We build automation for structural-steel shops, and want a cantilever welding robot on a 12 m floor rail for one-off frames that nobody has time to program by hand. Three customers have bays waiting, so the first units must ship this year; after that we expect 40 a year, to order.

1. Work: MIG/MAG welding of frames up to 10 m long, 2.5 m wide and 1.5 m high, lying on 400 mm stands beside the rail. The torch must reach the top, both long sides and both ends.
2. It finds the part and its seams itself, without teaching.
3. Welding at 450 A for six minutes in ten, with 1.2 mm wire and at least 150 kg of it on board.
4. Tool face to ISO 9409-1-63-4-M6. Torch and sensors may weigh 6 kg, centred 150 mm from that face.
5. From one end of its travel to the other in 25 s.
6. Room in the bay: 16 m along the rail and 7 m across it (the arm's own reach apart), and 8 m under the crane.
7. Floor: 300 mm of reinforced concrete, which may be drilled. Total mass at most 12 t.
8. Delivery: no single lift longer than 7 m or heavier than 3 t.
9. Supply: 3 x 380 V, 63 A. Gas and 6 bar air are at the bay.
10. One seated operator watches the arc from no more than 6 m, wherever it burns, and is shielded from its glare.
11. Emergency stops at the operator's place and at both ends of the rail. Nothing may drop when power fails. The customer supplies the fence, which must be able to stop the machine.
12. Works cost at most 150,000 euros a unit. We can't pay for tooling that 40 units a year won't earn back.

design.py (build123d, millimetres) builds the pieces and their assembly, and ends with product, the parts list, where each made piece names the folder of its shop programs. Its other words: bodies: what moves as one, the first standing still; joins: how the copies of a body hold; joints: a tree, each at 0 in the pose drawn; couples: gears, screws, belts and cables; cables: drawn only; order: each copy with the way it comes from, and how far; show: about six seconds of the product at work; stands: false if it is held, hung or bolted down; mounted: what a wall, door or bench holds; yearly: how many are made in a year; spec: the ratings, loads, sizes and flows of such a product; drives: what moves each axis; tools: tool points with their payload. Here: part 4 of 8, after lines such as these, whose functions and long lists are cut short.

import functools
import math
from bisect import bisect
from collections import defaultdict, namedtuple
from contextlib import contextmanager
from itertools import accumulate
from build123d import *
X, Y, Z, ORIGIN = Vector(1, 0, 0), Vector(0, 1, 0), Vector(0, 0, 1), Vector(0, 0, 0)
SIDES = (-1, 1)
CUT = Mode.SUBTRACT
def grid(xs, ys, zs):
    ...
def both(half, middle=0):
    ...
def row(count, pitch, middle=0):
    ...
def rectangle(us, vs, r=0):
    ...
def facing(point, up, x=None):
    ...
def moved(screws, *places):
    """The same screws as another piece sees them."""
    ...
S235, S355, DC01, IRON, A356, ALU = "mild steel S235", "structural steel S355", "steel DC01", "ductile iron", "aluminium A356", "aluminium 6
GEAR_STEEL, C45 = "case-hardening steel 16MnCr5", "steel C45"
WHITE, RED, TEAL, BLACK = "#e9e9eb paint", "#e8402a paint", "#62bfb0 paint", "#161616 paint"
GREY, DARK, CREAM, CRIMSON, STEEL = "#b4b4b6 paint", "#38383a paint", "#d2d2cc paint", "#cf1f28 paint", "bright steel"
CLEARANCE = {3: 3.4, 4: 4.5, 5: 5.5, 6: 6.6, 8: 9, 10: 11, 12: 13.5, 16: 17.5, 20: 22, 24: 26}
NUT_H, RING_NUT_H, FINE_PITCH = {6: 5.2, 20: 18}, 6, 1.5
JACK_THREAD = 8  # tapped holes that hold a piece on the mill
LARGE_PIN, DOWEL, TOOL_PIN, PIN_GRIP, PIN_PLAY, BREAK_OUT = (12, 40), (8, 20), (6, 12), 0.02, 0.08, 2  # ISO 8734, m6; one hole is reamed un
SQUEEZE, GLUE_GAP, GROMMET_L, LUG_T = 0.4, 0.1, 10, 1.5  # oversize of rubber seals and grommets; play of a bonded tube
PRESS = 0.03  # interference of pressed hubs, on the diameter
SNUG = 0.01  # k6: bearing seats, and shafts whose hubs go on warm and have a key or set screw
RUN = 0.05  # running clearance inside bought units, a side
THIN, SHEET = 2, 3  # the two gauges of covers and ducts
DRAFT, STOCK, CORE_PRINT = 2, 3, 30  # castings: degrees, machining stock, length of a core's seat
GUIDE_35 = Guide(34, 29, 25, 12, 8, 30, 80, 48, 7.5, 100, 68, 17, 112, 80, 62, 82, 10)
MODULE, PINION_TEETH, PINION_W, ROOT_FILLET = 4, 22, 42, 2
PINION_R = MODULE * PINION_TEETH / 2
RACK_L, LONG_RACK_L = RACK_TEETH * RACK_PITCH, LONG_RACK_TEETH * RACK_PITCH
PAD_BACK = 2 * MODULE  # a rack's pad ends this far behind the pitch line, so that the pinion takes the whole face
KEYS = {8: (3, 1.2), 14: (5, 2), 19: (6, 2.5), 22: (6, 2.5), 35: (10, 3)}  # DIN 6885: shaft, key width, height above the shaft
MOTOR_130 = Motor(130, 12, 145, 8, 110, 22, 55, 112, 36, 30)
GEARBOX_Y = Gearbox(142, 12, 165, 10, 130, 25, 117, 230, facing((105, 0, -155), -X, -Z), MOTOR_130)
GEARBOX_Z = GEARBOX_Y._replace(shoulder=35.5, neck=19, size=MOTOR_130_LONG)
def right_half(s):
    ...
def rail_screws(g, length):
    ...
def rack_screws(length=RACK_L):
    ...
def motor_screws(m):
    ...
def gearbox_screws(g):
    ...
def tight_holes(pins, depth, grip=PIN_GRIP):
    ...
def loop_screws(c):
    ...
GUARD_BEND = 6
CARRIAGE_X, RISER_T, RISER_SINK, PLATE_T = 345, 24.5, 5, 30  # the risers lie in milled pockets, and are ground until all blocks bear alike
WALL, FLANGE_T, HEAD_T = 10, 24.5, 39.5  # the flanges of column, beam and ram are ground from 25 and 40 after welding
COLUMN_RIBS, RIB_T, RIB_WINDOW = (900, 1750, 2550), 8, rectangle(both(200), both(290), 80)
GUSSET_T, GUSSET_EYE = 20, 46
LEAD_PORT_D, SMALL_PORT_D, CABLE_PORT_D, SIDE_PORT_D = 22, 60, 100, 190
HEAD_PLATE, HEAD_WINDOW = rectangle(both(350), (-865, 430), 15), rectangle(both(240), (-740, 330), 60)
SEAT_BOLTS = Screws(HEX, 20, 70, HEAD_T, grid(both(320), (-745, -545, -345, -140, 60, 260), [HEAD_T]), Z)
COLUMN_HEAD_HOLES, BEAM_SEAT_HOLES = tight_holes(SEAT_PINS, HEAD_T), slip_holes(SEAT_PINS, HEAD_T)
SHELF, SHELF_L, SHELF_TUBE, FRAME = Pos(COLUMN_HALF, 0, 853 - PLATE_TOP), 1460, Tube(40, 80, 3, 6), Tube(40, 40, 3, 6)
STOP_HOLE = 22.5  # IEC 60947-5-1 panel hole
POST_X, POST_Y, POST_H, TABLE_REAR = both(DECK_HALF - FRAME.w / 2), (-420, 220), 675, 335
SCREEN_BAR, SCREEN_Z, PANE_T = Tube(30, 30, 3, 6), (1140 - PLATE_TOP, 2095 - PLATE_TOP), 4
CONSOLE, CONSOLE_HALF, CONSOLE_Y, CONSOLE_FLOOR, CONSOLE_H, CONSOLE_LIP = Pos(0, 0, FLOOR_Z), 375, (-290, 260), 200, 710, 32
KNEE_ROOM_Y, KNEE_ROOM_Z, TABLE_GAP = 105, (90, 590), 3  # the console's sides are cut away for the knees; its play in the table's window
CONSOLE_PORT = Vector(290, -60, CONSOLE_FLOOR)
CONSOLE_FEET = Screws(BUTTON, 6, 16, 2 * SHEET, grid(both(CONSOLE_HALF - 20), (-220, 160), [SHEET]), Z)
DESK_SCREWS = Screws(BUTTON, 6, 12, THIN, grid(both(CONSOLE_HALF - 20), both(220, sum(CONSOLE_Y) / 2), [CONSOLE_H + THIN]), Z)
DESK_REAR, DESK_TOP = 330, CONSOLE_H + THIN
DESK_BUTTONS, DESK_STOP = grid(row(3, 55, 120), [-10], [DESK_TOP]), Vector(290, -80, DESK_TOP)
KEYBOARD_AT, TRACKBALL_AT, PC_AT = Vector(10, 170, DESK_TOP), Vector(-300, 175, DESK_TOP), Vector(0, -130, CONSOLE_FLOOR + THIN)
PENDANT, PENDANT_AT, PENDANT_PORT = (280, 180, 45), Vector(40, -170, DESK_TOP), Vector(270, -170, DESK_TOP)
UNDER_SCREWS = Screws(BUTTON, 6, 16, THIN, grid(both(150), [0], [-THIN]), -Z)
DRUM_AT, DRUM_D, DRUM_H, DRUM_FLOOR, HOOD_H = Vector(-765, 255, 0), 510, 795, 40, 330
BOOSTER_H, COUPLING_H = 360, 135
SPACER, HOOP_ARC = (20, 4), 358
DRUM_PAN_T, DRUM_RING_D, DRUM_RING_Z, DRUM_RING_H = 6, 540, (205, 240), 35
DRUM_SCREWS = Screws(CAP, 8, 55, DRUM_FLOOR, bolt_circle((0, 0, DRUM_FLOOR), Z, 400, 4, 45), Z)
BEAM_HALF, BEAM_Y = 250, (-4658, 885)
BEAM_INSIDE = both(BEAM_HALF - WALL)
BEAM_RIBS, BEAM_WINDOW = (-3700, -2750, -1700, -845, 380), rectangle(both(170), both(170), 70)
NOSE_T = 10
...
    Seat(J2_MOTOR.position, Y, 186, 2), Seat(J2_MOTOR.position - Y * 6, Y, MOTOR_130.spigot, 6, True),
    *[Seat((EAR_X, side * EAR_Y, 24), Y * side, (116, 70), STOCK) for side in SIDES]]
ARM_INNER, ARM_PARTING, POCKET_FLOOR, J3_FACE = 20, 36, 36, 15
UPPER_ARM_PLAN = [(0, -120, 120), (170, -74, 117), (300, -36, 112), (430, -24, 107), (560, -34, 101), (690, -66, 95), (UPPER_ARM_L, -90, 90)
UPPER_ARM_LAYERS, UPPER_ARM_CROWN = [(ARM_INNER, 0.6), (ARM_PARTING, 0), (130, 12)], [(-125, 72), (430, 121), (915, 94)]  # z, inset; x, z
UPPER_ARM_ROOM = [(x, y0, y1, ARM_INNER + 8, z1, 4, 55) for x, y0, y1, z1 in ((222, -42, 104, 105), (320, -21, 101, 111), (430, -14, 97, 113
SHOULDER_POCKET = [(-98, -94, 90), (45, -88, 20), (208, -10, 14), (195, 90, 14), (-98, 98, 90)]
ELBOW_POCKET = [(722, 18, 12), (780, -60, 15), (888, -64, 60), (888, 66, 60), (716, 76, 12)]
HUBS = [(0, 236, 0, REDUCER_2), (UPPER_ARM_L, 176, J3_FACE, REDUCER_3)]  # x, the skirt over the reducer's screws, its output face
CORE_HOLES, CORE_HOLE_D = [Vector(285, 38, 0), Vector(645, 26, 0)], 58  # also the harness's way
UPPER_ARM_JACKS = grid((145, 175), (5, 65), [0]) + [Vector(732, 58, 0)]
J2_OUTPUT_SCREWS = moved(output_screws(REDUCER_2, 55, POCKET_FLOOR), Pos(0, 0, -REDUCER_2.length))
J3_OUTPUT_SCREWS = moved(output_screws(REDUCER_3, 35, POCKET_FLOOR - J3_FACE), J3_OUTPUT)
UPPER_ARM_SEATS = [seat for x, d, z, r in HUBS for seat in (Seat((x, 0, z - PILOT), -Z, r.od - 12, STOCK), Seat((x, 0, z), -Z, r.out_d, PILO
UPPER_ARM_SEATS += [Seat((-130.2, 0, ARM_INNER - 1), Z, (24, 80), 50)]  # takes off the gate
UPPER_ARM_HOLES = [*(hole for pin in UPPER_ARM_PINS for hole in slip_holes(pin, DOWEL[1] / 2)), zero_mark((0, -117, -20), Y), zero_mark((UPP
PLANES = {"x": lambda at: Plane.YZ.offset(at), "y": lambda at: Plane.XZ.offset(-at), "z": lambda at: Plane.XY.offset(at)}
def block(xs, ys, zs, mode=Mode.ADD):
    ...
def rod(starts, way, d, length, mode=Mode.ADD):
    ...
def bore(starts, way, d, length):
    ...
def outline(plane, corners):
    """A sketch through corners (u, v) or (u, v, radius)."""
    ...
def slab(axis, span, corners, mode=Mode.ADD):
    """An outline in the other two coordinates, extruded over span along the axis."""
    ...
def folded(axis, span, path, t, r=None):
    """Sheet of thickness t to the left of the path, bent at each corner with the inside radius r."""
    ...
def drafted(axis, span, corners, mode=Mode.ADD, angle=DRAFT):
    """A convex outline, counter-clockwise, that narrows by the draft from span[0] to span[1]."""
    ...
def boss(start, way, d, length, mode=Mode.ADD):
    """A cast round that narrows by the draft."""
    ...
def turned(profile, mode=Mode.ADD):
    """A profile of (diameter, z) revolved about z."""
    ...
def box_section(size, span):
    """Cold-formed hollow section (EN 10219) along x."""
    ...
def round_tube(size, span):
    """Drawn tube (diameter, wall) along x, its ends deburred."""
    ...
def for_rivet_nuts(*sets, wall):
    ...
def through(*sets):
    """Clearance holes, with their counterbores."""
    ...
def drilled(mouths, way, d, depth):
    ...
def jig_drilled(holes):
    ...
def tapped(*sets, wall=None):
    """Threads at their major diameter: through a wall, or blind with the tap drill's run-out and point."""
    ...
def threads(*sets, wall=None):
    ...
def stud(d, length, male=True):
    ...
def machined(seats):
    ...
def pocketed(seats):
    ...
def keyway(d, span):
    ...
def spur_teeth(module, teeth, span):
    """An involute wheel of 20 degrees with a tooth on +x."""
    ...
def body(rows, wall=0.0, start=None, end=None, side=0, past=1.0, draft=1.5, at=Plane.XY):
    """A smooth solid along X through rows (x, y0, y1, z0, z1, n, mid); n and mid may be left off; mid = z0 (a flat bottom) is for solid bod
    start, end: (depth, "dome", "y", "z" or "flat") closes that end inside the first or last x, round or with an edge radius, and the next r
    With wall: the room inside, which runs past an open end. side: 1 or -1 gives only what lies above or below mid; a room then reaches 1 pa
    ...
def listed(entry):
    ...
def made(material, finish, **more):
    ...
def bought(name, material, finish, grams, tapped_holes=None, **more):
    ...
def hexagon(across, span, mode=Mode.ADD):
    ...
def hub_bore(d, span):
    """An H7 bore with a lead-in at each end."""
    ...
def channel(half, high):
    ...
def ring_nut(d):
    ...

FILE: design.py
@made(DC01, CREAM)
def make_right_console_side():
    with BuildPart() as panel:
        lip = CONSOLE_HALF - CONSOLE_LIP
        folded("y", CONSOLE_Y, [(lip, 0), (CONSOLE_HALF, 0), (CONSOLE_HALF, CONSOLE_H), (lip, CONSOLE_H)], SHEET)
        slab("x", (lip, CONSOLE_HALF), rectangle((KNEE_ROOM_Y, TABLE_REAR), KNEE_ROOM_Z, 30), CUT)
        through(right_half(CONSOLE_FEET))
        for_rivet_nuts(right_half(DESK_SCREWS), wall=SHEET)
    return panel.part


@made(DC01, CREAM)
def make_left_console_side():
    with BuildPart() as panel:
        mirror(make_right_console_side(), about=Plane.YZ)
    return panel.part


@made(DC01, CREAM)
def make_console_body():
    with BuildPart() as body:
        folded("x", both(CONSOLE_HALF - SHEET), [(CONSOLE_Y[0], CONSOLE_H - 2 * SHEET), (CONSOLE_Y[0], CONSOLE_FLOOR), (KNEE_ROOM_Y - THIN, CONSOLE_FLOOR)], THIN)
        through(moved(UNDER_SCREWS, Pos(PC_AT)))
        bore(CONSOLE_PORT, Z, SMALL_PORT_D, THIN)
    return body.part


@made(DC01, CREAM)
def make_console_knee_panel():
    with BuildPart() as panel:
        folded("x", both(CONSOLE_HALF - SHEET), [(KNEE_ROOM_Y, CONSOLE_FLOOR), (KNEE_ROOM_Y, KNEE_ROOM_Z[1]), (CONSOLE_Y[1], KNEE_ROOM_Z[1]), (CONSOLE_Y[1], CONSOLE_H - 2 * SHEET)], THIN)
    return panel.part


@made(DC01, WHITE)
def make_console_desk():
    with BuildPart() as desk:
        folded("x", both(CONSOLE_HALF), [(DESK_REAR, DESK_TOP - 14), (DESK_REAR, DESK_TOP), (CONSOLE_Y[0] - 5, DESK_TOP), (CONSOLE_Y[0] - 5, DESK_TOP - 14)], THIN)
        through(DESK_SCREWS, moved(UNDER_SCREWS, Pos(KEYBOARD_AT)))
        bore([*DESK_BUTTONS, DESK_STOP, TRACKBALL_AT, KEYBOARD_AT], -Z, STOP_HOLE, THIN)
        bore(PENDANT_PORT, -Z, LEAD_PORT_D, THIN)
    return desk.part


@bought("industrial keyboard with display, IP65", "ABS", "black plastic", 1400, threads(UNDER_SCREWS))
def make_keyboard():
    with BuildPart() as keyboard:
        slab("z", (0, 22), rectangle(both(220), both(70), 8))
        with Locations(*grid(row(10, 41), row(3, 40), [22])):
            Box(34, 32, 8)
        tapped(UNDER_SCREWS)
    return keyboard.part


@bought("panel trackball, 22 mm mounting", "ABS", "black plastic", 200, stud(22, 13))
def make_trackball():
    with BuildPart() as mouse:
        turned([(0, -45), (20, -45), (20, -13), (22, -13), (22, 0), (100, 0), (90, 32, 20), (0, 32)])
    return mouse.part


@bought("industrial PC 24 V 90 W, fanless, for weld planning", "aluminium", DARK, 6000, threads(UNDER_SCREWS))
def make_planning_computer():
    with BuildPart() as computer:
        block(both(200), both(140), (0, 100))
        with Locations(*grid(row(12, 32), [0], [100])):
            Box(18, 280, 30, mode=CUT)
        tapped(UNDER_SCREWS)
    return computer.part


# ======== Wire drum ========
@made(S235, "zinc steel")
def make_drum_spacer():
    with BuildPart() as tube:
        round_tube(SPACER, (0, DRUM_FLOOR - DRUM_PAN_T))
    return tube.part


@made(S235, GREY)
def make_drum_pan():
    with BuildPart() as pan:
        rod((0, 0, DRUM_FLOOR), -Z, DRUM_RING_D + 16, DRUM_PAN_T)
        through(DRUM_SCREWS)
    return pan.part


@made(S235, GREY)
def make_drum_stay():
    with BuildPart() as stay:
        block((DRUM_RING_D / 2 - DRUM_PAN_T, DRUM_RING_D / 2), both(DRUM_RING_H / 2), (DRUM_FLOOR, DRUM_RING_Z[0]))
    return stay.part


@made(S235, GREY)
def make_drum_hoop():
    with BuildPart() as hoop:
        with BuildSketch(Plane.XZ):
            with Locations((DRUM_RING_D / 2 - DRUM_PAN_T / 2, 0)):
                Rectangle(DRUM_PAN_T, DRUM_RING_H)
        revolve(axis=Axis.Z, revolution_arc=HOOP_ARC)
    return hoop.part


@bought("drum of 250 kg welding wire 1.2 mm", "card", "#b26a1c paint", 262000)
def make_wire_drum():
    with BuildPart() as drum:
        turned([(0, 12), (DRUM_D - 30, 12), (DRUM_D - 30, 0), (DRUM_D, 0), (DRUM_D, DRUM_H - 18), (DRUM_D + 10, DRUM_H - 18), (DRUM_D + 10, DRUM_H), (DRUM_D - 12, DRUM_H), (DRUM_D - 12, 620), (330, 620), (330, 24), (0, 24)])
    return drum.part


@bought("pay-off hood for a 510 drum, with a bush M20", "PET", "clear", 1500, [{**stud(20, 0, False)[0], "from": Z * HOOD_H, "to": Z * (HOOD_H - 20)}])
def make_drum_hood():
    with BuildPart() as hood:
        turned([(DRUM_D + 12, 0), (DRUM_D + 12, -15), (DRUM_D + 18, -15), (DRUM_D + 18, 3), (DRUM_D + 6, 3), (DRUM_D - 30, 110), (60, HOOD_H), (20, HOOD_H), (20, HOOD_H - 20), (88, HOOD_H - 20), (DRUM_D - 35, 108), (DRUM_D, 0)])
    return hood.part


@bought("four-roll wire booster 24 V 40 W, stud M20", "aluminium", WHITE, 2500, stud(20, 18) + [{**stud(12, 0, False)[0], "from": Z * BOOSTER_H, "to": Z * (BOOSTER_H - 18)}])
def make_wire_booster():
    with BuildPart() as booster:
        turned([(0, -18), (20, -18), (20, 0), (56, 0), (56, 60), (30, 70), (30, 250), (50, 255), (50, 330), (24, BOOSTER_H), (12, BOOSTER_H), (12, BOOSTER_H - 18), (0, BOOSTER_H - 18)])
        bore((0, 0, -18), Z, 3, BOOSTER_H)
        slab("y", both(35), rectangle(both(55), (120, 235), 14))
        rod(grid(both(24), [-35], (150, 205)), -Y, 38, 14)  # feed rolls
        rod((-75, 0, 100), X, 18, 150)
    return booster.part


@bought("quick coupling for a liner, M12, with bend sleeve", "PA6", "black plastic", 90, stud(12, 14))
def make_conduit_socket():
    with BuildPart() as socket:
        turned([(3, -14), (12, -14), (12, 0), (22, 0), (22, COUPLING_H), (3, COUPLING_H)])
    return socket.part


# ======== Beam and counterweight ========
@made(S355, WHITE)
def make_beam_bottom():
    with BuildPart() as plate:
        block(both(BEAM_HALF), BEAM_Y, (0, WALL))
        slab("z", (0, WALL), RISER_WINDOW, CUT)
    return plate.part


@made(S355, WHITE)
def make_beam_top():
    with BuildPart() as plate:
        block(both(BEAM_HALF), BEAM_Y, (-WALL, 0))
        bore(grid([0], HATCHES, [0]), -Z, HATCH_HOLE, WALL)
        slab("z", (-WALL, 0), TRAY_PORT, CUT)
        tapped(moved(HATCH_SCREWS, *[Pos(0, y, 0) for y in HATCHES]), Y_TRAY_SCREWS, Y_RUN_SCREWS, wall=WALL)
    return plate.part


@made(S355, WHITE)
def make_beam_web():
    with BuildPart() as plate:
        block(both(WALL / 2), BEAM_Y, BEAM_INSIDE)
    return plate.part


@made(S355, WHITE)
def make_beam_guide_web():
    with BuildPart() as plate:
        block(both(WALL / 2), BEAM_Y, BEAM_INSIDE)
        tapped(moved(OUTRIGGER_SCREWS, Pos(BEAM_HALF - WALL / 2, 0, 0) * OUTRIGGER), wall=WALL)
        bore([Vector(-WALL, switch.Y, 0) for switch in Y_SWITCHES], X, LEAD_PORT_D, 2 * WALL)
        tapped(moved(rail_screws(GUIDE_35, Y_RAIL_L), *[Pos(BEAM_HALF - WALL / 2, 0, 0) * rail for rail in Y_RAILS]), wall=PAD_T + WALL)  # in one with the pads
    return plate.part


@made(S235, WHITE)
def make_beam_diaphragm():
    with BuildPart() as plate:
        block(BEAM_INSIDE, (0, RIB_T), BEAM_INSIDE)
        slab("y", (0, RIB_T), BEAM_WINDOW, CUT)
    return plate.part


@made(S235, WHITE)
def make_nose_frame():
    with BuildPart() as plate:
        block(BEAM_INSIDE, (0, WALL), BEAM_INSIDE)
        slab("y", (0, WALL), BEAM_WINDOW, CUT)
        tapped(NOSE_SCREWS, wall=WALL)
    return plate.part


@made(S235, WHITE)
def make_beam_end_plate():
    with BuildPart() as plate:
        slab("y", (-NOSE_T, 0), rectangle(both(BEAM_HALF), both(BEAM_HALF), 5))
        through(NOSE_SCREWS)
    return plate.part


@made(DC01, RED)
def make_round_cover():
    with BuildPart() as cover:
        rod(ORIGIN, Z, HATCH_D, SHEET)
        through(HATCH_SCREWS)
    return cover.part


@made(S355, WHITE)
def make_beam_seat():
    with BuildPart() as plate:
        slab("z", (0, HEAD_T), HEAD_PLATE)
        slab("z", (0, HEAD_T), RISER_WINDOW, CUT)
        through(SEAT_BOLTS)
        jig_drilled(BEAM_SEAT_HOLES)
    return plate.part


@made(S355, WHITE)
def make_seat_gusset():
    with BuildPart() as gusset:
        slab("y", both(GUSSET_T / 2), SEAT_GUSSET)
        bore((50, -GUSSET_T, 80), Y, GUSSET_EYE, 2 * GUSSET_T)
    return gusset.part


@made(S355, WHITE)
def make_tail_flange():
    with BuildPart() as plate:
        slab("y", (0, TAIL_T), TAIL_FLANGE)
        through(TAIL_BOLTS)
    return plate.part


@made(S355, WHITE)
def make_tail_rib():
    with BuildPart() as rib:
        slab("z", both(GUSSET_T / 2), TAIL_RIB)
    return rib.part


def weight_wall(span):
    inner, top = WEIGHT_HALF - WALL, WEIGHT_Z[1] - WALL
    slab("y", span, [(-inner, WEIGHT_Z[0]), (inner, WEIGHT_Z[0]), (inner, top, WEIGHT_R + 1), (-inner, top, WEIGHT_R + 1)])


@made(S235, WHITE)
def make_counterweight_front():
    with BuildPart() as plate:
        weight_wall((0, WEIGHT_FACE_T))
        tapped(moved(TAIL_BOLTS, Pos(0, -TAIL_T, 0)), wall=WEIGHT_FACE_T)
    return plate.part


@made(S235, WHITE)
def make_counterweight_back():
    with BuildPart() as plate:
        weight_wall((0, WALL))
    return plate.part


@made(S235, WHITE)
def make_counterweight_floor():
    with BuildPart() as plate:
        block(both(WEIGHT_HALF - WALL), (WEIGHT_FACE_T, WEIGHT_DEPTH - WALL), (0, WALL))
    return plate.part


@made(S235, WHITE)
def make_counterweight_shell():
    with BuildPart() as shell:
        folded("y", (0, WEIGHT_DEPTH), [(WEIGHT_HALF, WEIGHT_Z[0]), (WEIGHT_HALF, WEIGHT_Z[1]), (-WEIGHT_HALF, WEIGHT_Z[1]), (-WEIGHT_HALF, WEIGHT_Z[0])], WALL, WEIGHT_R)
    return shell.part


@made(S235, WHITE)
def make_counterweight_slab():
    with BuildPart() as plate:
        block(both(BALLAST[0] / 2), both(BALLAST[1] / 2), (0, BALLAST[2]))
    return plate.part


@made(S355, WHITE)
def make_lifting_lug():
    with BuildPart() as lug:
        slab("y", both(GUSSET_T / 2), LUG)
        bore((LUG_EYE[0], -GUSSET_T, LUG_EYE[1]), Y, GUSSET_EYE, 2 * GUSSET_T)
    return lug.part


@made(S235, WHITE)
def make_outrigger_flange():
    with BuildPart() as disc:
        rod(ORIGIN, Z, *OUTRIGGER_DISC)
        through(OUTRIGGER_SCREWS)
    return disc.part


@made(S235, WHITE)
def make_outrigger():
    with BuildPart() as tube:
        box_section(FRAME, (OUTRIGGER_DISC[1], OUTRIGGER_L))
        for_rivet_nuts(BALANCER_STUD, wall=FRAME.wall)
    return tube.part


@bought("spring balancer 3 to 5 kg, with eye screw M6 and hook", "ABS", "black plastic", 1300, stud(6, BALANCER_STUD.length))
def make_spring_balancer():
    with BuildPart() as balancer:
        rod(ORIGIN, -Z, 6, BALANCER_STUD.length)
        rod(ORIGIN, Z, 14, 60)
        with Locations(facing((0, 0, 115), Y)):
            Cylinder(66, 60)
        fillet(balancer.edges().filter_by(GeomType.CIRCLE).group_by(SortBy.RADIUS)[-1], 16)
        rod((0, -38, 115), Y, 44, 76)
        rod((-35, 0, 160), Z, 4, 105)  # rope
        rod((-35, 0, 200), Z, 22, 26)
        with Locations(facing((-35, 0, 280), Y)):
            Torus(17, 5)
    return balancer.part


@made(S355, WHITE)
def make_upper_y_pad():
    with BuildPart() as pad:
        block((Y_SEAT, -BEAM_HALF), both(Y_RAIL_L / 2, Y_MIDDLE), (Y_RAIL_Z - 30, Y_RACK_Z - PAD_BACK))
        tapped(moved(rail_screws(GUIDE_35, Y_RAIL_L), Y_RAILS[1]), moved(rack_screws(LONG_RACK_L), Y_RACK_START), wall=PAD_T)
        jig_drilled(UPPER_Y_PAD_HOLES)
    return pad.part


@made(S355, WHITE)
def make_lower_y_pad():
    with BuildPart() as pad:
        block((Y_SEAT, -BEAM_HALF), both(Y_RAIL_L / 2, Y_MIDDLE), both(30, -Y_RAIL_Z))
        tapped(moved(rail_screws(GUIDE_35, Y_RAIL_L), Y_RAILS[0]), wall=PAD_T)
        jig_drilled(LOWER_Y_PAD_HOLES)
    return pad.part


@made(S355, WHITE)
def make_y_end_post():
    with BuildPart() as post:
        block((Y_COVER_X + THIN, -BEAM_HALF), both(Y_POST_T / 2), both(Y_POST_HALF))
        tapped(Y_COVER_SCREWS)
        bore((Y_BUFFER_X, -Y_POST_T / 2, Y_BUFFER_Z), Y, 8, Y_POST_T)  # M8 for the buffer
    return post.part


@made(DC01, TEAL)
def make_y_guide_cover():
    with BuildPart() as cover:
        lip, (low, high) = Y_COVER_X + Y_COVER_LIP, Y_COVER_Z
        path = [(lip, high), (Y_COVER_X, high), (Y_COVER_X, low), (lip, low)]
        folded("y", (Y_POSTS[0] - Y_POST_T / 2, Y_POSTS[1] + Y_POST_T / 2), path, THIN, GUARD_BEND)
        through(moved(Y_COVER_SCREWS, Pos(0, Y_POSTS[1], 0)))
        with BuildSketch(PLANES["x"](Y_COVER_X)):
            with Locations(*[(Y_POSTS[0], head.Z) for head in Y_COVER_SCREWS.heads]):
                SlotCenterToCenter(Y_COVER_SLOT, CLEARANCE[Y_COVER_SCREWS.d])
        extrude(amount=THIN, mode=CUT)
    return cover.part


@made(DC01, RED)
def make_y_chain_tray():
    with BuildPart() as tray:
        folded("y", Y_TRAY, channel(Y_TRAY_HALF, Y_TRAY_H), SHEET)
        slab("z", (0, SHEET), TRAY_PORT, CUT)
        through(Y_RUN_SCREWS)
        with BuildSketch():
            with Locations(*[(head.X, head.Y) for head in Y_TRAY_SCREWS.heads]):
                SlotCenterToCenter(Y_TRAY_SLOT, CLEARANCE[Y_TRAY_SCREWS.d], rotation=90)
        extrude(amount=SHEET, mode=CUT)
        for_rivet_nuts(*TRAY_HOOD_SCREWS, wall=SHEET)
    return tray.part


@made(DC01, RED)
def make_tray_hood():
    with BuildPart() as hood:
        half, top = Y_TRAY_HALF + THIN, Y_TRAY_H + 12
        folded("y", (Y_TRAY[1] - TRAY_HOOD_L, Y_TRAY[1]), [(half, 2), (half, top), (-half, top), (-half, 2)], THIN)
        through(*TRAY_HOOD_SCREWS)
    return hood.part


# ======== Saddle ========
@made(S355, GREY)
def make_saddle_plate():
    with BuildPart() as plate:
        slab("x", (SADDLE_OUT, SADDLE_IN), SADDLE_OUTLINE)
        bore(Y_DRIVE.position, X, 2 * (PINION_R + MODULE) + 10, SADDLE_IN - DRIVE_OUT)
        pocketed(Y_BLOCK_SEATS + SADDLE_LANDS)
        through(Y_BLOCK_SCREWS)
        tapped(moved(LONG_BRIDGE_BOLTS, *AT_BRIDGES), moved(SHORT_BRIDGE_BOLTS, *AT_BRIDGES), JIB_SCREWS, LEAD_TRAY_SCREWS, BRACE_SCREWS, SADDLE_EARTH, wall=SADDLE_T)
        jig_drilled(SADDLE_PLATE_HOLES)
    return plate.part


@made(S355, GREY)
def make_long_bridge():
    with BuildPart() as bar:
        block(BRIDGE_X, LONG_BRIDGE_Y, both(BRIDGE_H / 2))
        through(LONG_BRIDGE_BOLTS)
        jig_drilled(LONG_BRIDGE_HOLES)
    return bar.part


@made(S355, GREY)
def make_short_bridge():
    with BuildPart() as bar:
        block(BRIDGE_X, CHEEK_Y, both(BRIDGE_H / 2))
        through(SHORT_BRIDGE_BOLTS)
        jig_drilled(SHORT_BRIDGE_HOLES)
    return bar.part

@made(S355, GREY)
def make_drive_plate():
    with BuildPart() as plate:
        slab("x", (DRIVE_OUT, DRIVE_IN), DRIVE_OUTLINE)
        machined(DRIVE_PLATE_SEATS)
        pocketed(Z_BLOCK_SEATS + DRIVE_PLATE_LANDS)
        through(Z_BLOCK_SCREWS, moved(LONG_BRIDGE_BOLTS, *AT_BRIDGES))
        tapped(moved(gearbox_screws(GEARBOX_Y), Y_DRIVE), STOOL_BOLTS, moved(STOP_SCREWS, SADDLE_STOP), wall=PLATE_T)
        tapped(*HOOD_SCREWS)
        jig_drilled(DRIVE_PLATE_HOLES)
    return plate.part


@made(S355, GREY)
def make_saddle_cheek():
    with BuildPart() as bar:
        block((DRIVE_OUT, DRIVE_IN), CHEEK_Y, (SADDLE_FOOT, SADDLE_TOP))
        pocketed(CHEEK_LANDS)
        through(moved(SHORT_BRIDGE_BOLTS, *AT_BRIDGES), BRUSH_SCREWS)
        tapped(POST_SCREWS)
    return bar.part


@bought("strip brush 480 long, 11 mm brass bristles, in a tapped aluminium holder", "aluminium", "aluminium", 560, threads(BRUSH_SCREWS, wall=BRUSH[0]))
def make_cover_brush():
    with BuildPart() as brush:
        block((DRIVE_IN, DRIVE_IN + BRUSH[0]), both(BRUSH[1] / 2, sum(CHEEK_Y) / 2), both(BRUSH[2] / 2))  # without its bristles
        tapped(BRUSH_SCREWS, wall=BRUSH[0])
    return brush.part


@made(S355, GREY)
def make_z_gearbox_stool():
    with BuildPart() as stool:
        block((STOOL_TOP, STOOL_FOOT), STOOL_Y, both(STOOL_HALF, Z_DRIVE.position.Z))
        through(STOOL_BOLTS)
        jig_drilled(Z_GEARBOX_STOOL_HOLES)
    return stool.part


@made(S355, GREY)
def make_z_gearbox_plate():
    with BuildPart() as plate:
        slab("x", (Z_DRIVE.position.X, STOOL_TOP), rectangle((RAM_HALF + 6, STOOL_Y[1]), both(STOOL_HALF, Z_DRIVE.position.Z), 5))
        machined(Z_GEARBOX_PLATE_SEATS)
        through(STOOL_BOLTS)
        tapped(moved(gearbox_screws(GEARBOX_Z), Z_DRIVE), wall=GEARBOX_PLATE_T)
        jig_drilled(Z_GEARBOX_PLATE_HOLES)
    return plate.part


@made(S355, "blackened steel")
def make_stop_block():
    with BuildPart() as stop:
        block(both(STOP[0] / 2), both(STOP[1] / 2), (0, STOP[2]))
        through(STOP_SCREWS)
        bore((-STOP[0] / 2, 0, 24), X, 8, STOP[0])  # M8 for the buffers
    return stop.part


@made(DC01, RED)
def make_hood_band():
    with BuildPart() as band:
        folded("x", (HOOD_X + THIN, DRIVE_OUT - 1), [(HOOD_MOUTH, HOOD_Z[0]), (HOOD_Y[1], HOOD_Z[0]), (HOOD_Y[1], HOOD_Z[1]), (HOOD_MOUTH, HOOD_Z[1])], THIN, HOOD_R - THIN)
        block((DRIVE_OUT - 1, DRIVE_IN), (240, 460), (DRIVE_STEP, HOOD_Z[1]))  # tabs over the drive plate's edges
        block((DRIVE_OUT - 1, DRIVE_IN), (DRIVE_REAR, HOOD_Y[1]), both(200))
        bore(HOOD_PORT, -Z, SMALL_PORT_D, THIN)
        through(*HOOD_SCREWS)
    return band.part


@made(DC01, RED)
def make_hood_face():
    with BuildPart() as face:
        folded("z", HOOD_Z, [(HOOD_X, 300), (HOOD_X, HOOD_Y[0]), (HOOD_X + 75, HOOD_Y[0])], THIN)
        slab("x", (HOOD_X, HOOD_X + THIN), [(300, HOOD_Z[0]), (HOOD_Y[1], HOOD_Z[0], HOOD_R), (HOOD_Y[1], HOOD_Z[1], HOOD_R), (300, HOOD_Z[1])])
    return face.part


@made(DC01, RED)
def make_chain_post():
    with BuildPart() as post:
        front, rear = CHAIN_POST_Y
        folded("z", CHAIN_POST_Z, [(POST_BACK, front), (POST_WEB, front), (POST_WEB, rear), (POST_BACK, rear)], SHEET)
        for ys in ((front, front + SHEET), (rear - SHEET, rear)):
            block((POST_WEB - POST_EAR_W, POST_WEB - 3 * SHEET), ys, (CHAIN_POST_Z[1], POST_EAR_TOP))
        slab("x", (POST_WEB - SHEET, POST_WEB), rectangle((DUCT_Y[0] + 8, rear - 20), (DUCT_TOP - DUCT_H, DUCT_TOP - 8), 10), CUT)  # way to the duct
        through(POST_SCREWS, moved(loop_screws(Z_CHAIN), Z_LOOP))
        bore([Vector(head.X, front, head.Z) for head in POST_SCREWS.heads], Y, 15, SHEET)  # key holes
    return post.part


@made(DC01, RED)
def make_chain_post_back():
    with BuildPart() as plate:
        block((POST_BACK - SHEET, POST_BACK), CHAIN_POST_Y, CHAIN_POST_Z)
    return plate.part


@made(DC01, RED)
def make_chain_duct():
    with BuildPart() as duct:
        folded("x", DUCT_X, [(DUCT_Y[1], DUCT_TOP - DUCT_H), (DUCT_Y[1], DUCT_TOP), (DUCT_Y[0], DUCT_TOP), (DUCT_Y[0], DUCT_TOP - DUCT_H)], SHEET)
        block((-Y_CHAIN.w / 2 - 8, DUCT_X[1]), (DUCT_Y[0], DUCT_Y[0] + 3 * SHEET), (DUCT_TOP - DUCT_H, DUCT_TOP), CUT)  # mouth for the chain
        through(moved(loop_screws(Y_CHAIN), Pos(0, -RAM_Y, 0) * Y_LOOP))
    return duct.part


@made(S235, RED)
def make_duct_brace():
    with BuildPart() as brace:
        slab("x", (SADDLE_IN, SADDLE_IN + BRACE_T), BRACE)
        through(BRACE_SCREWS)
    return brace.part


@made(DC01, RED)
def make_duct_gusset():
    with BuildPart() as gusset:
        slab("y", (DUCT_Y[1] - SHEET, DUCT_Y[1]), DUCT_GUSSET)
    return gusset.part


@made(DC01, RED)
def make_lead_tray():
    with BuildPart() as tray:
        folded("y", LEAD_TRAY_Y, [(SADDLE_IN + SHEET, 326), (SADDLE_IN + SHEET, LEAD_TRAY_Z), (SADDLE_IN + LEAD_TRAY_W, LEAD_TRAY_Z), (SADDLE_IN + LEAD_TRAY_W, LEAD_TRAY_Z + 55)], SHEET)
        through(LEAD_TRAY_SCREWS)
        block((SADDLE_IN, SADDLE_IN + SHEET), (460, LEAD_TRAY_Y[1]), (326, 346), CUT)  # clears the Y pinion
    return tray.part


@made(S235, WHITE)
def make_jib_foot():
    with BuildPart() as plate:
        slab("x", (SADDLE_IN, SADDLE_IN + JIB_FOOT_T), rectangle((565, 710), JIB_FOOT, 5))
        through(JIB_SCREWS)
    return plate.part


@made(S235, WHITE)
def make_jib_sleeve():
    with BuildPart() as tube:
        box_section(JIB_SLEEVE, JIB_SLEEVE_Z)
    return tube.part


@made(S235, WHITE)
def make_jib_mast():
    with BuildPart() as tube:
        box_section(FRAME, JIB_MAST_Z)
    return tube.part


@made(S235, WHITE)
def make_jib_boom():
    with BuildPart() as tube:
        box_section(JIB_BAR, (0, JIB_REACH))
    return tube.part


@made(S235, WHITE)
def make_jib_gusset():
    with BuildPart() as gusset:
        slab("y", both(SHEET / 2), JIB_GUSSET)
    return gusset.part


@made(S235, WHITE)
def make_jib_eye():
    with BuildPart() as eye:
        slab("y", both(SHEET / 2), [(-JIB_EYE[0] / 2, 0), (-JIB_EYE[0] / 2, -JIB_EYE[1], 10), (JIB_EYE[0] / 2, -JIB_EYE[1], 10), (JIB_EYE[0] / 2, 0)])
        bore((0, -SHEET, 13 - JIB_EYE[1]), Y, 13, 2 * SHEET)
    return eye.part


# ======== Ram ========
@made(S355, WHITE)
def make_ram_tube():
    with BuildPart() as tube:
        slab("z", (FLANGE_T, RAM_TOP), rectangle(both(RAM_HALF), both(RAM_HALF), RAM_TUBE.r))
        slab("z", (FLANGE_T, RAM_TOP), rectangle(both(RAM_HALF - RAM_TUBE.wall), both(RAM_HALF - RAM_TUBE.wall), RAM_TUBE.r - RAM_TUBE.wall), CUT)
        bore(RAM_HATCH.position, X, CABLE_PORT_D, RAM_TUBE.wall)
        bore(RAM_PORT, Y, CABLE_PORT_D, RAM_TUBE.wall)
        bore(RAM_OUTLET, -Y, CABLE_PORT_D, RAM_TUBE.wall)
        tapped(moved(RAM_HATCH_SCREWS, RAM_HATCH), *Z_COVER_SCREWS, moved(STRAP_SCREWS, *[Pos(0, 0, z) for z in STRAP_Z]), ENTRY_EAR_SCREWS, RAM_EARTH, wall=RAM_TUBE.wall)
        tapped(moved(STOP_SCREWS, *RAM_STOPS), moved(rail_screws(GUIDE_35, Z_RAIL_L), *Z_RAILS), wall=PAD_T + RAM_TUBE.wall)  # in one with the pad
    return tube.part


@made(S355, WHITE)
def make_arm_adapter():
    with BuildPart() as plate:
        slab("z", (0, FLANGE_T), RAM_FLANGE)
        bore(ORIGIN, Z, 160, FLANGE_T)
        tapped(moved(BASE_BOLTS, INVERTED), wall=FLANGE_T)
        jig_drilled(ARM_ADAPTER_HOLES)
    return plate.part


@made(S235, WHITE)
def make_ram_cap():
    with BuildPart() as plate:
        slab("z", (-RAM_CAP_T, 0), rectangle((-RAM_HALF - 6, RAM_HALF + 15), both(RAM_HALF + 6), 10))
        bore(ORIGIN, -Z, 14, RAM_CAP_T)
        tapped(LAMP_SCREWS, wall=RAM_CAP_T)
    return plate.part


@made(S355, WHITE)
def make_z_pad():
    with BuildPart() as pad:
        block((RAM_HALF, RAM_SEAT), (-120, Z_RACK_Y - PAD_BACK), both(Z_RAIL_L / 2, Z_MIDDLE))
        tapped(moved(rail_screws(GUIDE_35, Z_RAIL_L), *Z_RAILS), moved(rack_screws(), Z_RACK_START), moved(STOP_SCREWS, *RAM_STOPS), Z_CAMS, wall=PAD_T)
        jig_drilled(Z_PAD_HOLES)
    return pad.part


def z_cover(k):
    """Open to the rear, where it passes round the saddle's drive plate."""
    folded("z", Z_COVERS[k], [(110, Z_COVER_Y[0]), (Z_COVER_X, Z_COVER_Y[0]), (Z_COVER_X, Z_COVER_Y[1])], THIN)
    through(Z_COVER_SCREWS[k])


@made(DC01, TEAL)
def make_lower_z_cover():
    with BuildPart() as cover:
        z_cover(0)
    return cover.part


@made(DC01, TEAL)
def make_upper_z_cover():
    with BuildPart() as cover:
        z_cover(1)
    return cover.part


@made(DC01, WHITE)
def make_ram_hatch():
    with BuildPart() as cover:
        rod(ORIGIN, Z, RAM_HATCH_D, SHEET)
        through(RAM_HATCH_SCREWS, JUNCTION_SCREWS)
    return cover.part


@bought("coupling block for three hoses, six self-sealing push-in ports on one face", "aluminium", GREY, 220, threads(JUNCTION_SCREWS))
def make_hose_coupling():
    with BuildPart() as connector:
        slab("z", (-JUNCTION[2], 0), rectangle(both(JUNCTION[0] / 2), both(JUNCTION[1] / 2), 6))
        tapped(JUNCTION_SCREWS)
    return connector.part


@made(DC01, RED)
def make_chain_guide():
    with BuildPart() as guide:
        folded("z", GUIDE_Z, [(GUIDE_X + GUIDE_DEPTH, GUIDE_Y[1]), (GUIDE_X, GUIDE_Y[1]), (GUIDE_X, GUIDE_Y[0]), (GUIDE_X + GUIDE_DEPTH, GUIDE_Y[0])], SHEET)
        through(moved(Z_RUN_SCREWS, RAM.inverse() * SADDLE * Z_LOOP))
        tapped(moved(STRAP_TIP_SCREWS, Pos(0, 0, STRAP_Z[1])), wall=SHEET)
    return guide.part


@made(DC01, RED)
def make_guide_bracket():
    with BuildPart() as bracket:
        folded("z", both(STRAP_H / 2), [(GUIDE_X, GUIDE_Y[0] + 40), (GUIDE_X, -RAM_HALF), (GUIDE_X - 34, -RAM_HALF)], SHEET)
        through(STRAP_SCREWS, STRAP_TIP_SCREWS)
    return bracket.part


@made(DC01, RED)
def make_entry_box_side():
    with BuildPart() as plate:
        back, shoulder = ELBOW_BOX_NECK
        slab("x", (0, SHEET), [(GUIDE_Y[0] - 8, GUIDE_Z[0]), (GUIDE_Y[0] - 8, ELBOW_BOX_FOOT, ELBOW_BOX_R), (-RAM_HALF - 1, ELBOW_BOX_FOOT), (-RAM_HALF - 1, shoulder), (back, shoulder, 25), (back, GUIDE_Z[0])])
        tapped(moved(STRAP_TIP_SCREWS, Pos(-GUIDE_X, 0, STRAP_Z[0])), wall=SHEET)
    return plate.part


@made(DC01, RED)
def make_entry_box_wrap():
    with BuildPart() as wrap:
        folded("x", (ELBOW_BOX_X[0] + SHEET, ELBOW_BOX_X[1]), [(GUIDE_Y[0] - 8, GUIDE_Z[0]), (GUIDE_Y[0] - 8, ELBOW_BOX_FOOT), (-RAM_HALF - 1, ELBOW_BOX_FOOT)], SHEET, ELBOW_BOX_R - SHEET)
    return wrap.part


@made(DC01, RED)
def make_entry_box_ear():
    with BuildPart() as ear:
        block((GUIDE_X - ENTRY_EAR_W, GUIDE_X), (-RAM_HALF - SHEET, -RAM_HALF), ENTRY_EAR_Z)
        through(ENTRY_EAR_SCREWS)
    return ear.part


SIGNAL_LAMP = "LED signal tower 24 V 3 W, red, yellow and green, on a folding foot"


@bought(SIGNAL_LAMP, "aluminium", WHITE, 250, [{**stud(LENS_THREAD[0], 0, False)[0], "from": Z * LAMP_STEM_H, "to": Z * (LAMP_STEM_H - LENS_THREAD[1] - 2)}])
def make_lamp_stem():
    with BuildPart() as stem:
        turned([(0, 0), (70, 0), (70, 4), (36, 4), (36, 50), (18, 60), (18, 150), (42, 160), (42, LAMP_STEM_H), (0, LAMP_STEM_H)])
        bore(Z * LAMP_STEM_H, -Z, LENS_THREAD[0], LENS_THREAD[1] + 2)
        rod((0, -22, 45), Y, 36, 44)
        through(LAMP_SCREWS)
    return stem.part


@bought(SIGNAL_LAMP, "PC", "#9fd590 plastic", 90, stud(*LENS_THREAD))
def make_lamp_lens():
    with BuildPart() as lens:
        turned([(0, 0), (42, 0), (42, 87, 6), (0, 87)])
        rod(ORIGIN, -Z, *LENS_THREAD)
    return lens.part


# ======== Reducers, bearings and seals ========
def reducer_case(r):
    inner, race, body, top = r.out_d + 2 * RUN, r.out_d + 8, r.body - RUN, r.length - PILOT - 1
    turned([(inner, -r.depth), (body, -r.depth), (body, 0), (r.od, 0), (r.od, r.flange), (body, r.flange), (body, top), (inner, top), (inner, r.flange + RUN), (race, r.flange + RUN), (race, -RUN), (inner, -RUN)])
    through(case_screws(r))


def output_threads(r):
    return output_screws(r, math.ceil(1.5 * r.out_screw) + 1, 0)


def reducer_output(r):
    """Carrier or flexspline with the main bearing's inner race; its teeth and rollers are left out."""
    inner, cam, race, outer = r.in_d + PRESS + 2 * RUN, 0.6 * r.out_d + 2 * RUN, r.out_d + 8 - 2 * RUN, r.out_d - RUN
    turned([(inner, -r.depth), (outer, -r.depth), (outer, 0), (race, 0), (race, r.flange), (outer, r.flange), (outer, r.length), (inner, r.length), (inner, 6 + RUN), (cam, 6 + RUN), (cam, -4 - RUN), (inner, -4 - RUN)])
    tapped(output_threads(r))


def reducer_input(r):
    top = r.length - 1 if r.hollow else 16
    rod((0, 0, r.in_from), Z, r.in_d + (PRESS if r.hollow else SNUG), top - r.in_from)
    rod((0, 0, -4), Z, 0.6 * r.out_d, 10)  # input gear or wave generator
    if r.in_bore:
        bore((0, 0, r.in_from), Z, r.in_bore, top - r.in_from)
    if r.in_bore in KEYS:
        keyway(r.in_bore, (r.in_from, top))


J1_REDUCER = "cycloidal reducer, hollow, size 100, 36.75 to 1, 980 N m, tilting moment 2450 N m, 4900 at a stop"


@bought(J1_REDUCER, "alloy steel", GREY, 7800)
def make_j1_reducer_case():
    with BuildPart() as case:
        reducer_case(REDUCER_1)
    return case.part


@bought(J1_REDUCER, "alloy steel", STEEL, 10500, threads(output_threads(REDUCER_1)))
def make_j1_reducer_output():
    with BuildPart() as output:
        reducer_output(REDUCER_1)
    return output.part


@bought(J1_REDUCER, "alloy steel", STEEL, 1200)
def make_j1_reducer_input():
    with BuildPart() as shaft:
        reducer_input(REDUCER_1)
    return shaft.part


J2_REDUCER = "cycloidal reducer, size 125, 161 to 1, 1225 N m"


@bought(J2_REDUCER, "alloy steel", GREY, 5560)
def make_j2_reducer_case():
    with BuildPart() as case:
        reducer_case(REDUCER_2)
    return case.part


@bought(J2_REDUCER, "alloy steel", STEEL, 7506, threads(output_threads(REDUCER_2)))
def make_j2_reducer_output():
    with BuildPart() as output:
        reducer_output(REDUCER_2)
        jig_drilled(tight_holes(output_pin(REDUCER_2), DOWEL[1] / 2))
    return output.part


@bought(J2_REDUCER, "alloy steel", STEEL, 834)
def make_j2_reducer_input():
    with BuildPart() as shaft:
        reducer_input(REDUCER_2)
    return shaft.part


J3_REDUCER = "cycloidal reducer, size 42, 126 to 1, 412 N m"


@bought(J3_REDUCER, "alloy steel", GREY, 2400)
def make_j3_reducer_case():
    with BuildPart() as case:
        reducer_case(REDUCER_3)
    return case.part


@bought(J3_REDUCER, "alloy steel", STEEL, 3240, threads(output_threads(REDUCER_3)))
def make_j3_reducer_output():
    with BuildPart() as output:
        reducer_output(REDUCER_3)
        jig_drilled(tight_holes(output_pin(REDUCER_3), DOWEL[1] / 2))
    return output.part


@bought(J3_REDUCER, "alloy steel", STEEL, 360)
def make_j3_reducer_input():
    with BuildPart() as shaft:
        reducer_input(REDUCER_3)
    return shaft.part


J4_REDUCER = "strain wave reducer, hollow unit 32, short, 50 to 1, 76 N m, bore 36"


@bought(J4_REDUCER, "alloy steel", GREY, 1300)
def make_j4_reducer_case():
    with BuildPart() as case:
        reducer_case(REDUCER_4)
    return case.part


@bought(J4_REDUCER, "alloy steel", STEEL, 1700, threads(output_threads(REDUCER_4)))
def make_j4_reducer_output():
    with BuildPart() as output:
        reducer_output(REDUCER_4)
    return output.part


@bought(J4_REDUCER, "alloy steel", STEEL, 300)
def make_j4_reducer_input():
    with BuildPart() as shaft:
        reducer_input(REDUCER_4)
    return shaft.part


J5_REDUCER = "strain wave reducer, high-torque unit 17 with input shaft and crossed roller bearing, 80 to 1, 29 N m"


@bought(J5_REDUCER, "alloy steel", GREY, 280)
def make_j5_reducer_case():
    with BuildPart() as case:
        reducer_case(REDUCER_5)
    return case.part


@bought(J5_REDUCER, "alloy steel", STEEL, 378, threads(output_threads(REDUCER_5)))
def make_j5_reducer_output():
    with BuildPart() as output:
        reducer_output(REDUCER_5)
    return output.part


@bought(J5_REDUCER, "alloy steel", STEEL, 42)
def make_j5_reducer_input():
    with BuildPart() as shaft:
        reducer_input(REDUCER_5)
    return shaft.part


J6_REDUCER = "strain wave reducer, hollow unit 25, short, 50 to 1, 27 N m, bore 29"


@bought(J6_REDUCER, "alloy steel", GREY, 520)
def make_j6_reducer_case():
    with BuildPart() as case:
        reducer_case(REDUCER_6)
    return case.part


@bought(J6_REDUCER, "alloy steel", STEEL, 700, threads(output_threads(REDUCER_6)))
def make_j6_reducer_output():
    with BuildPart() as output:
        reducer_output(REDUCER_6)
    return output.part


@bought(J6_REDUCER, "alloy steel", STEEL, 150)
def make_j6_reducer_input():
    with BuildPart() as shaft:
        reducer_input(REDUCER_6)
    return shaft.part


def bearing_inner(size):
    d, outer, w = size
    shoulder, balls = d + 0.4 * (outer - d), d + 0.7 * (outer - d) - 2 * RUN
    turned([(d, 0), (shoulder, 0), (shoulder, 0.3 * w + RUN), (balls, 0.3 * w + RUN), (balls, 0.7 * w - RUN), (shoulder, 0.7 * w - RUN), (shoulder, w), (d, w)])


def bearing_outer(size):
    d, outer, w = size
    shoulder, track = d + 0.6 * (outer - d), d + 0.7 * (outer - d)
    turned([(shoulder, 0), (outer, 0), (outer, w), (shoulder, w), (shoulder, 0.7 * w), (track, 0.7 * w), (track, 0.3 * w), (shoulder, 0.3 * w)])


def plain_ring(size, shares):
    """A ring of a small bearing, between two shares of its section."""
    turned(rectangle([size[0] + share * (size[1] - size[0]) for share in shares], (0, size[2])))


@bought("thin-section ball bearing 60 x 78 x 10, radial", "bearing steel", STEEL, 52)
def make_bearing_6812_inner():
    with BuildPart() as inner:
        bearing_inner(BEARING_6812)
    return inner.part


@bought("thin-section ball bearing 60 x 78 x 10, radial", "bearing steel", STEEL, 52)
def make_bearing_6812_outer():
    with BuildPart() as outer:
        bearing_outer(BEARING_6812)
    return outer.part


@bought("thin-section ball bearing 45 x 58 x 7, radial", "bearing steel", STEEL, 20)
def make_bearing_6809_inner():
    with BuildPart() as inner:
        bearing_inner(BEARING_6809)
    return inner.part


@bought("thin-section ball bearing 45 x 58 x 7, radial", "bearing steel", STEEL, 20)
def make_bearing_6809_outer():
    with BuildPart() as outer:
        bearing_outer(BEARING_6809)
    return outer.part


@listed({"bought": "BEARING 6001"})
def make_bearing_6001_inner():
    with BuildPart() as ring:
        plain_ring(BEARING_6001, (0, 0.32))
    return ring.part


@listed({"bought": "BEARING 6001"})
def make_bearing_6001_outer():
    with BuildPart() as ring:
        plain_ring(BEARING_6001, (0.33, 1))
    return ring.part


def shaft_seal(size):
    d, outer, w = size
    turned([(d + 3, 0), (outer + SQUEEZE, 0), (outer + SQUEEZE, w), (outer - 4, w), (outer - 4, 2), (d + 6, 2), (d + 4, w - 1), (d - 0.2, w - 2)])


@bought("rotary shaft seal 48 x 62 x 8, type A, nbr", "rubber NBR", "black rubber", 18)
def make_base_seal():
    with BuildPart() as seal:
        shaft_seal(J1_SEAL)
    return seal.part


@bought("rotary shaft seal 40 x 62 x 7, type A, nbr", "rubber NBR", "black rubber", 22)
def make_shoulder_seal():
    with BuildPart() as seal:
        shaft_seal(J2_SEAL)
    return seal.part


@bought("rotary shaft seal 30 x 47 x 7, type A, nbr", "rubber NBR", "black rubber", 14)
def make_elbow_seal():
    with BuildPart() as seal:
        shaft_seal(J3_SEAL)
    return seal.part


@bought("rotary shaft seal 35 x 47 x 7, type A, nbr", "rubber NBR", "black rubber", 11)
def make_gear_case_seal():
    with BuildPart() as seal:
        shaft_seal(J4_SEAL)
    return seal.part


# ======== Arm base ========
def parted(corners, reaches, angle=DRAFT):
    """A cast body that narrows to both sides of the parting at y = 0."""
    for reach in reaches:
        drafted("y", (0, reach), corners, angle=angle)


def lying_round(start, way, d, length):
    """A cast round whose axis lies in the parting, with draft on both ends."""
    lean = d * math.tan(math.radians(DRAFT))
    with BuildPart(mode=Mode.PRIVATE) as round_part:
        rod(start, way, d, length)
        extrude(outline(Plane(start, way, way.cross(Y)), [(0, 0), (lean, -d), (length - lean, -d), (length, 0), (length - lean, d), (lean, d)]), amount=d, both=True, mode=Mode.INTERSECT)
    add(round_part.part)


@functools.cache
def arm_base_core():
    with BuildPart() as core:
        boss((0, 0, -STOCK), Z, BASE_CUP_D + 8, BASE_FLOOR[0] + STOCK)
        boss((0, 0, -STOCK), -Z, BASE_CUP_D + 8, CORE_PRINT)
    return core.part


@functools.cache
def arm_base_casting():
    with BuildPart() as casting:
        drafted("z", (-STOCK, BASE_FOOT_T), BASE_FOOT)
        boss((0, 0, -STOCK), Z, BASE_D, BASE_TOP + STOCK)
        drafted("z", (-STOCK, BASE_TOP - 12), rectangle(both(NECK_HALF), (80, NECK_Y + 5.5), 8), angle=1.1)
        boss((0, 0, BASE_TOP), -Z, BASE_CUP_D, BASE_TOP - BASE_FLOOR[1], CUT)
    return casting.part

@made(IRON, "#222224 paint")
def make_arm_base():
    with BuildPart() as base:
        add(arm_base_casting())
        add(arm_base_core(), mode=CUT)
        machined(BASE_SEATS)
        bore(BASE_JACKS, Z, JACK_THREAD, BASE_FLOOR[1] - BASE_FLOOR[0])
        drilled(BASE_WAY[:1], *BASE_WAY[1:])
        through(BASE_BOLTS, J1_OUTPUT_SCREWS)
        tapped(moved(BOX_BACK_SCREWS, BOX))
        jig_drilled(ARM_BASE_HOLES)
    return base.part


@made(ALU, DARK)
def make_connector_box_back():
    with BuildPart() as plate:
        slab("z", (0, BOX_BACK_T), rectangle(both(BOX_HALF[0] - THIN), both(BOX_HALF[1] - THIN - 0.5), 3))
        bore(BOX_PORT, -Z, SMALL_PORT_D, BOX_BACK_T)
        through(BOX_BACK_SCREWS)
        tapped(*BOX_SCREWS)
        tapped(STANDOFF_STUDS, wall=BOX_BACK_T)
    return plate.part


@made(DC01, "#5c5c5e paint")
def make_connector_box():
    with BuildPart() as box:
        for axis, half, other in (("y", *BOX_HALF), ("x", *BOX_HALF[::-1])):
            folded(axis, both(other - 2 * THIN), [(half, 0), (half, BOX_DEPTH), (-half, BOX_DEPTH), (-half, 0)], THIN)
        bore(BOX_SOCKETS, -Z, SOCKET_HOLE + 0.5, THIN)
        through(*BOX_SCREWS)
    return box.part


@bought("circular panel socket size 24, keyed, 500 V 23 A, with cap", "aluminium", "black plastic", 90, stud(SOCKET_HOLE, 18))
def make_circular_socket():
    with BuildPart() as socket:
        turned([(0, -18), (SOCKET_HOLE, -18), (SOCKET_HOLE, 0), (56, 0), (56, 5), (46, 5), (46, 24), (34, 24), (34, 19), (0, 19)])
    return socket.part


@bought("lock nut M40 x 1.5", "brass", "nickel", 28, stud(SOCKET_HOLE, RING_NUT_H, False))
def make_socket_nut():
    with BuildPart() as nut:
        ring_nut(SOCKET_HOLE)
    return nut.part


@bought("hexagon standoff M3 x 10, male and female", "brass", "nickel", 2, stud(3, 6) + [{"male": False, "d": 3, "pitch": 0.5, "from": Z * STANDOFF_H, "to": Z * 3}])
def make_board_standoff():
    with BuildPart() as standoff:
        hexagon(5.5, (0, STANDOFF_H))
        rod(ORIGIN, -Z, 3, 6)
        bore((0, 0, STANDOFF_H), -Z, 3, 7)
    return standoff.part


@made("FR4", "green plastic")
def make_brake_board():
    with BuildPart() as board:
        slab("z", (0, BOARD[2]), rectangle(both(BOARD[0] / 2), both(BOARD[1] / 2)))
        bore(list(BOARD_SCREWS.heads), -Z, BOARD_HOLE, BOARD[2])
        bore([CELL_AT + CELL_HOLE * side for side in SIDES], Z, CELL_HOLE_D, BOARD[2])
    return board.part


# ======== Turret ========
@functools.cache
def turret_core():
    with BuildPart() as core:
        rod((0, 0, -12), Z, TURRET_D - 24, 46)
        bore((0, 0, -12), Z, REDUCER_1.od + 6, 46)
        block((-TURRET_D, 10), both(TURRET_D), (-12, 34), CUT)
        rod((0, 0, -12), Z, REDUCER_1.body - 2 * STOCK, 45)
        lying_round(-Z * (CORE_PRINT + STOCK), Z, TURRET_D - 20, CORE_PRINT)
        lying_round((J1_MOTOR.position.X, 0, 12), Z, 64, J1_MOTOR.position.Z + CORE_PRINT)
    return core.part


@functools.cache
def turret_casting():
    with BuildPart() as casting:
        parted(rectangle(both(TURRET_D), TURRET_Z), both(TURRET_D / 2 + 1), 1.1)
        rod((0, 0, 2 * TURRET_Z[0]), Z, TURRET_D, 2 * TURRET_Z[1], Mode.INTERSECT)
        parted(rectangle(both(73, J1_MOTOR.position.X), (TURRET_Z[0] + 1.5, J1_MOTOR.position.Z + 4), 4), both(72), 1.1)
        parted(rectangle(both(54, EAR_X), (TURRET_Z[0] + 0.5, TURRET_Z[1] + 3), 8), both(EAR_Y + STOCK), 1.1)
        parted(SHOULDER_WEB, (SHOULDER_Y[0] + 4, SHOULDER_Y[1] - 8))
        drafted("y", (SHOULDER_Y[1], 22), [(52, 56, 8), (150, 56, 8), (194, 114, 8), (186, 164, 8), (66, 200, 8)], CUT)
        for side, reach in zip(SIDES, SHOULDER_Y):
            boss(SHOULDER, Y * side, SHOULDER_D, abs(reach))
        for root, high, toe in ((-2, 124, -112), (20, 150, 122)):  # buttresses
            loft([outline(PLANES["y"](root), rectangle((76, 110), (30, high), 6)).face(), outline(PLANES["y"](toe), rectangle((82, 104), (33, 48), 6)).face()], ruled=True)
        boss(SHOULDER + Y * SHOULDER_Y[1], -Y, MOTOR_WELL_D, SHOULDER_Y[1] - J2_MOTOR.position.Y - 2, CUT)
    return casting.part


@made(IRON, WHITE)
def make_turret():
    with BuildPart() as turret:
        add(turret_casting())
        add(turret_core(), mode=CUT)
        bore(TURRET_JACKS, Z, JACK_THREAD, TURRET_Z[1] + STOCK)
        machined(TURRET_SEATS)
        tapped(moved(case_screws(REDUCER_1), J1), moved(motor_screws(MOTOR_130), J1_MOTOR), moved(case_screws(REDUCER_2), J2), moved(motor_screws(MOTOR_130), J2_MOTOR), CAMERA_POST_SCREWS, HOLDER_STUD)
        jig_drilled(TURRET_HOLES)
    return turret.part


def spur_gear(module, teeth, width, shaft, shrink=0, hub=(0, 0)):
    span = (-width / 2 - hub[1], width / 2)
    spur_teeth(module, teeth, both(width / 2))
    if hub[1]:
        rod(Z * span[0], Z, *hub)
    hub_bore(shaft - shrink, span)
    if shaft in KEYS:
        keyway(shaft, span)


@made(GEAR_STEEL, STEEL)
def make_j1_pinion():
    with BuildPart() as gear:
        spur_gear(J1_MODULE, J1_TEETH[0], J1_GEAR_W, MOTOR_130.shaft, -J1_PINION_PLAY, J1_HUB)
        bore(J1_SET_SCREW, X, 6, J1_HUB[0])  # M6, over the key
    return gear.part


@made(GEAR_STEEL, STEEL)
def make_j1_centre_gear():
    with BuildPart() as gear:
        spur_gear(J1_MODULE, J1_TEETH[1], J1_GEAR_W, REDUCER_1.in_d, J1_GEAR_SHRINK)
    return gear.part


@made(ALU, "aluminium")
def make_j1_cable_tube():
    with BuildPart() as tube:
        round_tube(J1_TUBE, J1_TUBE_Z)
    return tube.part


@made(S235, WHITE)
def make_camera_post():
    with BuildPart() as tube:
        box_section(SCREEN_BAR, CAMERA_POST_Z)
    return tube.part


@made(S235, WHITE)
def make_camera_post_plate():
    with BuildPart() as plate:
        slab("z", (-POST_PLATE[2], 0), rectangle(both(POST_PLATE[0] / 2), both(POST_PLATE[1] / 2), 6))
        through(CAMERA_SCREWS)
    return plate.part


@bought("wide-field 3D line-scan camera, 1.0 to 2.6 m, 24 V 20 W, Ethernet", "aluminium", BLACK, 2600, threads(CAMERA_SCREWS))
def make_scanning_camera():
    with BuildPart() as camera:
        half, high = CAMERA[0] / 2, CAMERA[2]
        slab("y", both(CAMERA[1] / 2), [(-half, -8, 18), (-110, -8, 10), (-90, 0, 10), (90, 0, 10), (110, -8, 10), (half, -8, 18), (half, high, 25), (110, high, 10), (80, high - 18, 10), (-80, high - 18, 10), (-110, high, 10), (-half, high, 25)])
        bore(grid(both(136), [0], [high]), -Z, 42, 6)  # lenses
        tapped(CAMERA_SCREWS)
    return camera.part


@bought("hose holder with stud M8 and two clamping knobs", "aluminium", GREY, 350, stud(8, 12))
def make_hose_holder():
    with BuildPart() as holder:
        turned([(0, -12), (8, -12), (8, 0), (40, 0), (40, 70), (52, 70), (52, 105), (10, 105), (10, 140), (34, 140), (34, 165, 6), (0, 165)])
        bore((-30, 0, 40), X, 24, 60)
    return holder.part


# ======== Upper arm ========
def limb_outline(plane, rows, inset):
    """Two flowing edges through rows (u, v0, v1), closed by half rounds."""
    low, high = ([Vector(r[0], r[k] + way * inset) for r in rows] for k, way in ((1, 1), (2, -1)))
    ends = [Edge.make_three_point_arc(low[k], (low[k] + high[k]) / 2 + way * ((high[k] - low[k]).length / 2), high[k]) for k, way in ((0, -X), (-1, X))]
    return plane * Face(Wire([Edge.make_spline(low, [X, X]), ends[1], Edge.make_spline(high, [X, X]), ends[0]]))


@functools.cache
def upper_arm_outside():
    with BuildPart() as outside:
        loft([limb_outline(PLANES["z"](z), UPPER_ARM_PLAN, inset) for z, inset in UPPER_ARM_LAYERS], ruled=True)
        with BuildSketch(Plane.XZ):
            with BuildLine():
                ThreePointArc(*UPPER_ARM_CROWN)
                Polyline(UPPER_ARM_CROWN[0], (UPPER_ARM_CROWN[0][0], 140), (UPPER_ARM_CROWN[2][0], 140), UPPER_ARM_CROWN[2])
            make_face()
        extrude(amount=130, both=True, mode=CUT)
        fillet(outside.faces().sort_by(Axis.Z)[-1].edges(), 7)
        for x, d, z, r in HUBS:
            hem = z - r.length + r.flange + 3
            boss((x, 0, ARM_INNER), -Z, d, ARM_INNER - hem)
            boss((x, 0, hem), Z, r.od - 1, z - PILOT - STOCK - hem, CUT)
        for pocket in (SHOULDER_POCKET, ELBOW_POCKET):
            drafted("z", (122, POCKET_FLOOR + 2), pocket, CUT)
    return outside.part


@functools.cache
def upper_arm_core():
    with BuildPart() as core:
        add(body(UPPER_ARM_ROOM, start=(16, "flat"), end=(16, "flat"), draft=7))
        for hole in CORE_HOLES:
            boss(hole + Z * 45, -Z, CORE_HOLE_D, 70)
    return core.part


@made(IRON, WHITE)
def make_upper_arm():
    with BuildPart() as arm:
        add(upper_arm_outside())
        add(upper_arm_core(), mode=CUT)
        machined(UPPER_ARM_SEATS)
        bore(UPPER_ARM_JACKS, Z, JACK_THREAD, POCKET_FLOOR + 2)
        through(J2_OUTPUT_SCREWS, J3_OUTPUT_SCREWS)
        jig_drilled(UPPER_ARM_HOLES)
    return arm.part
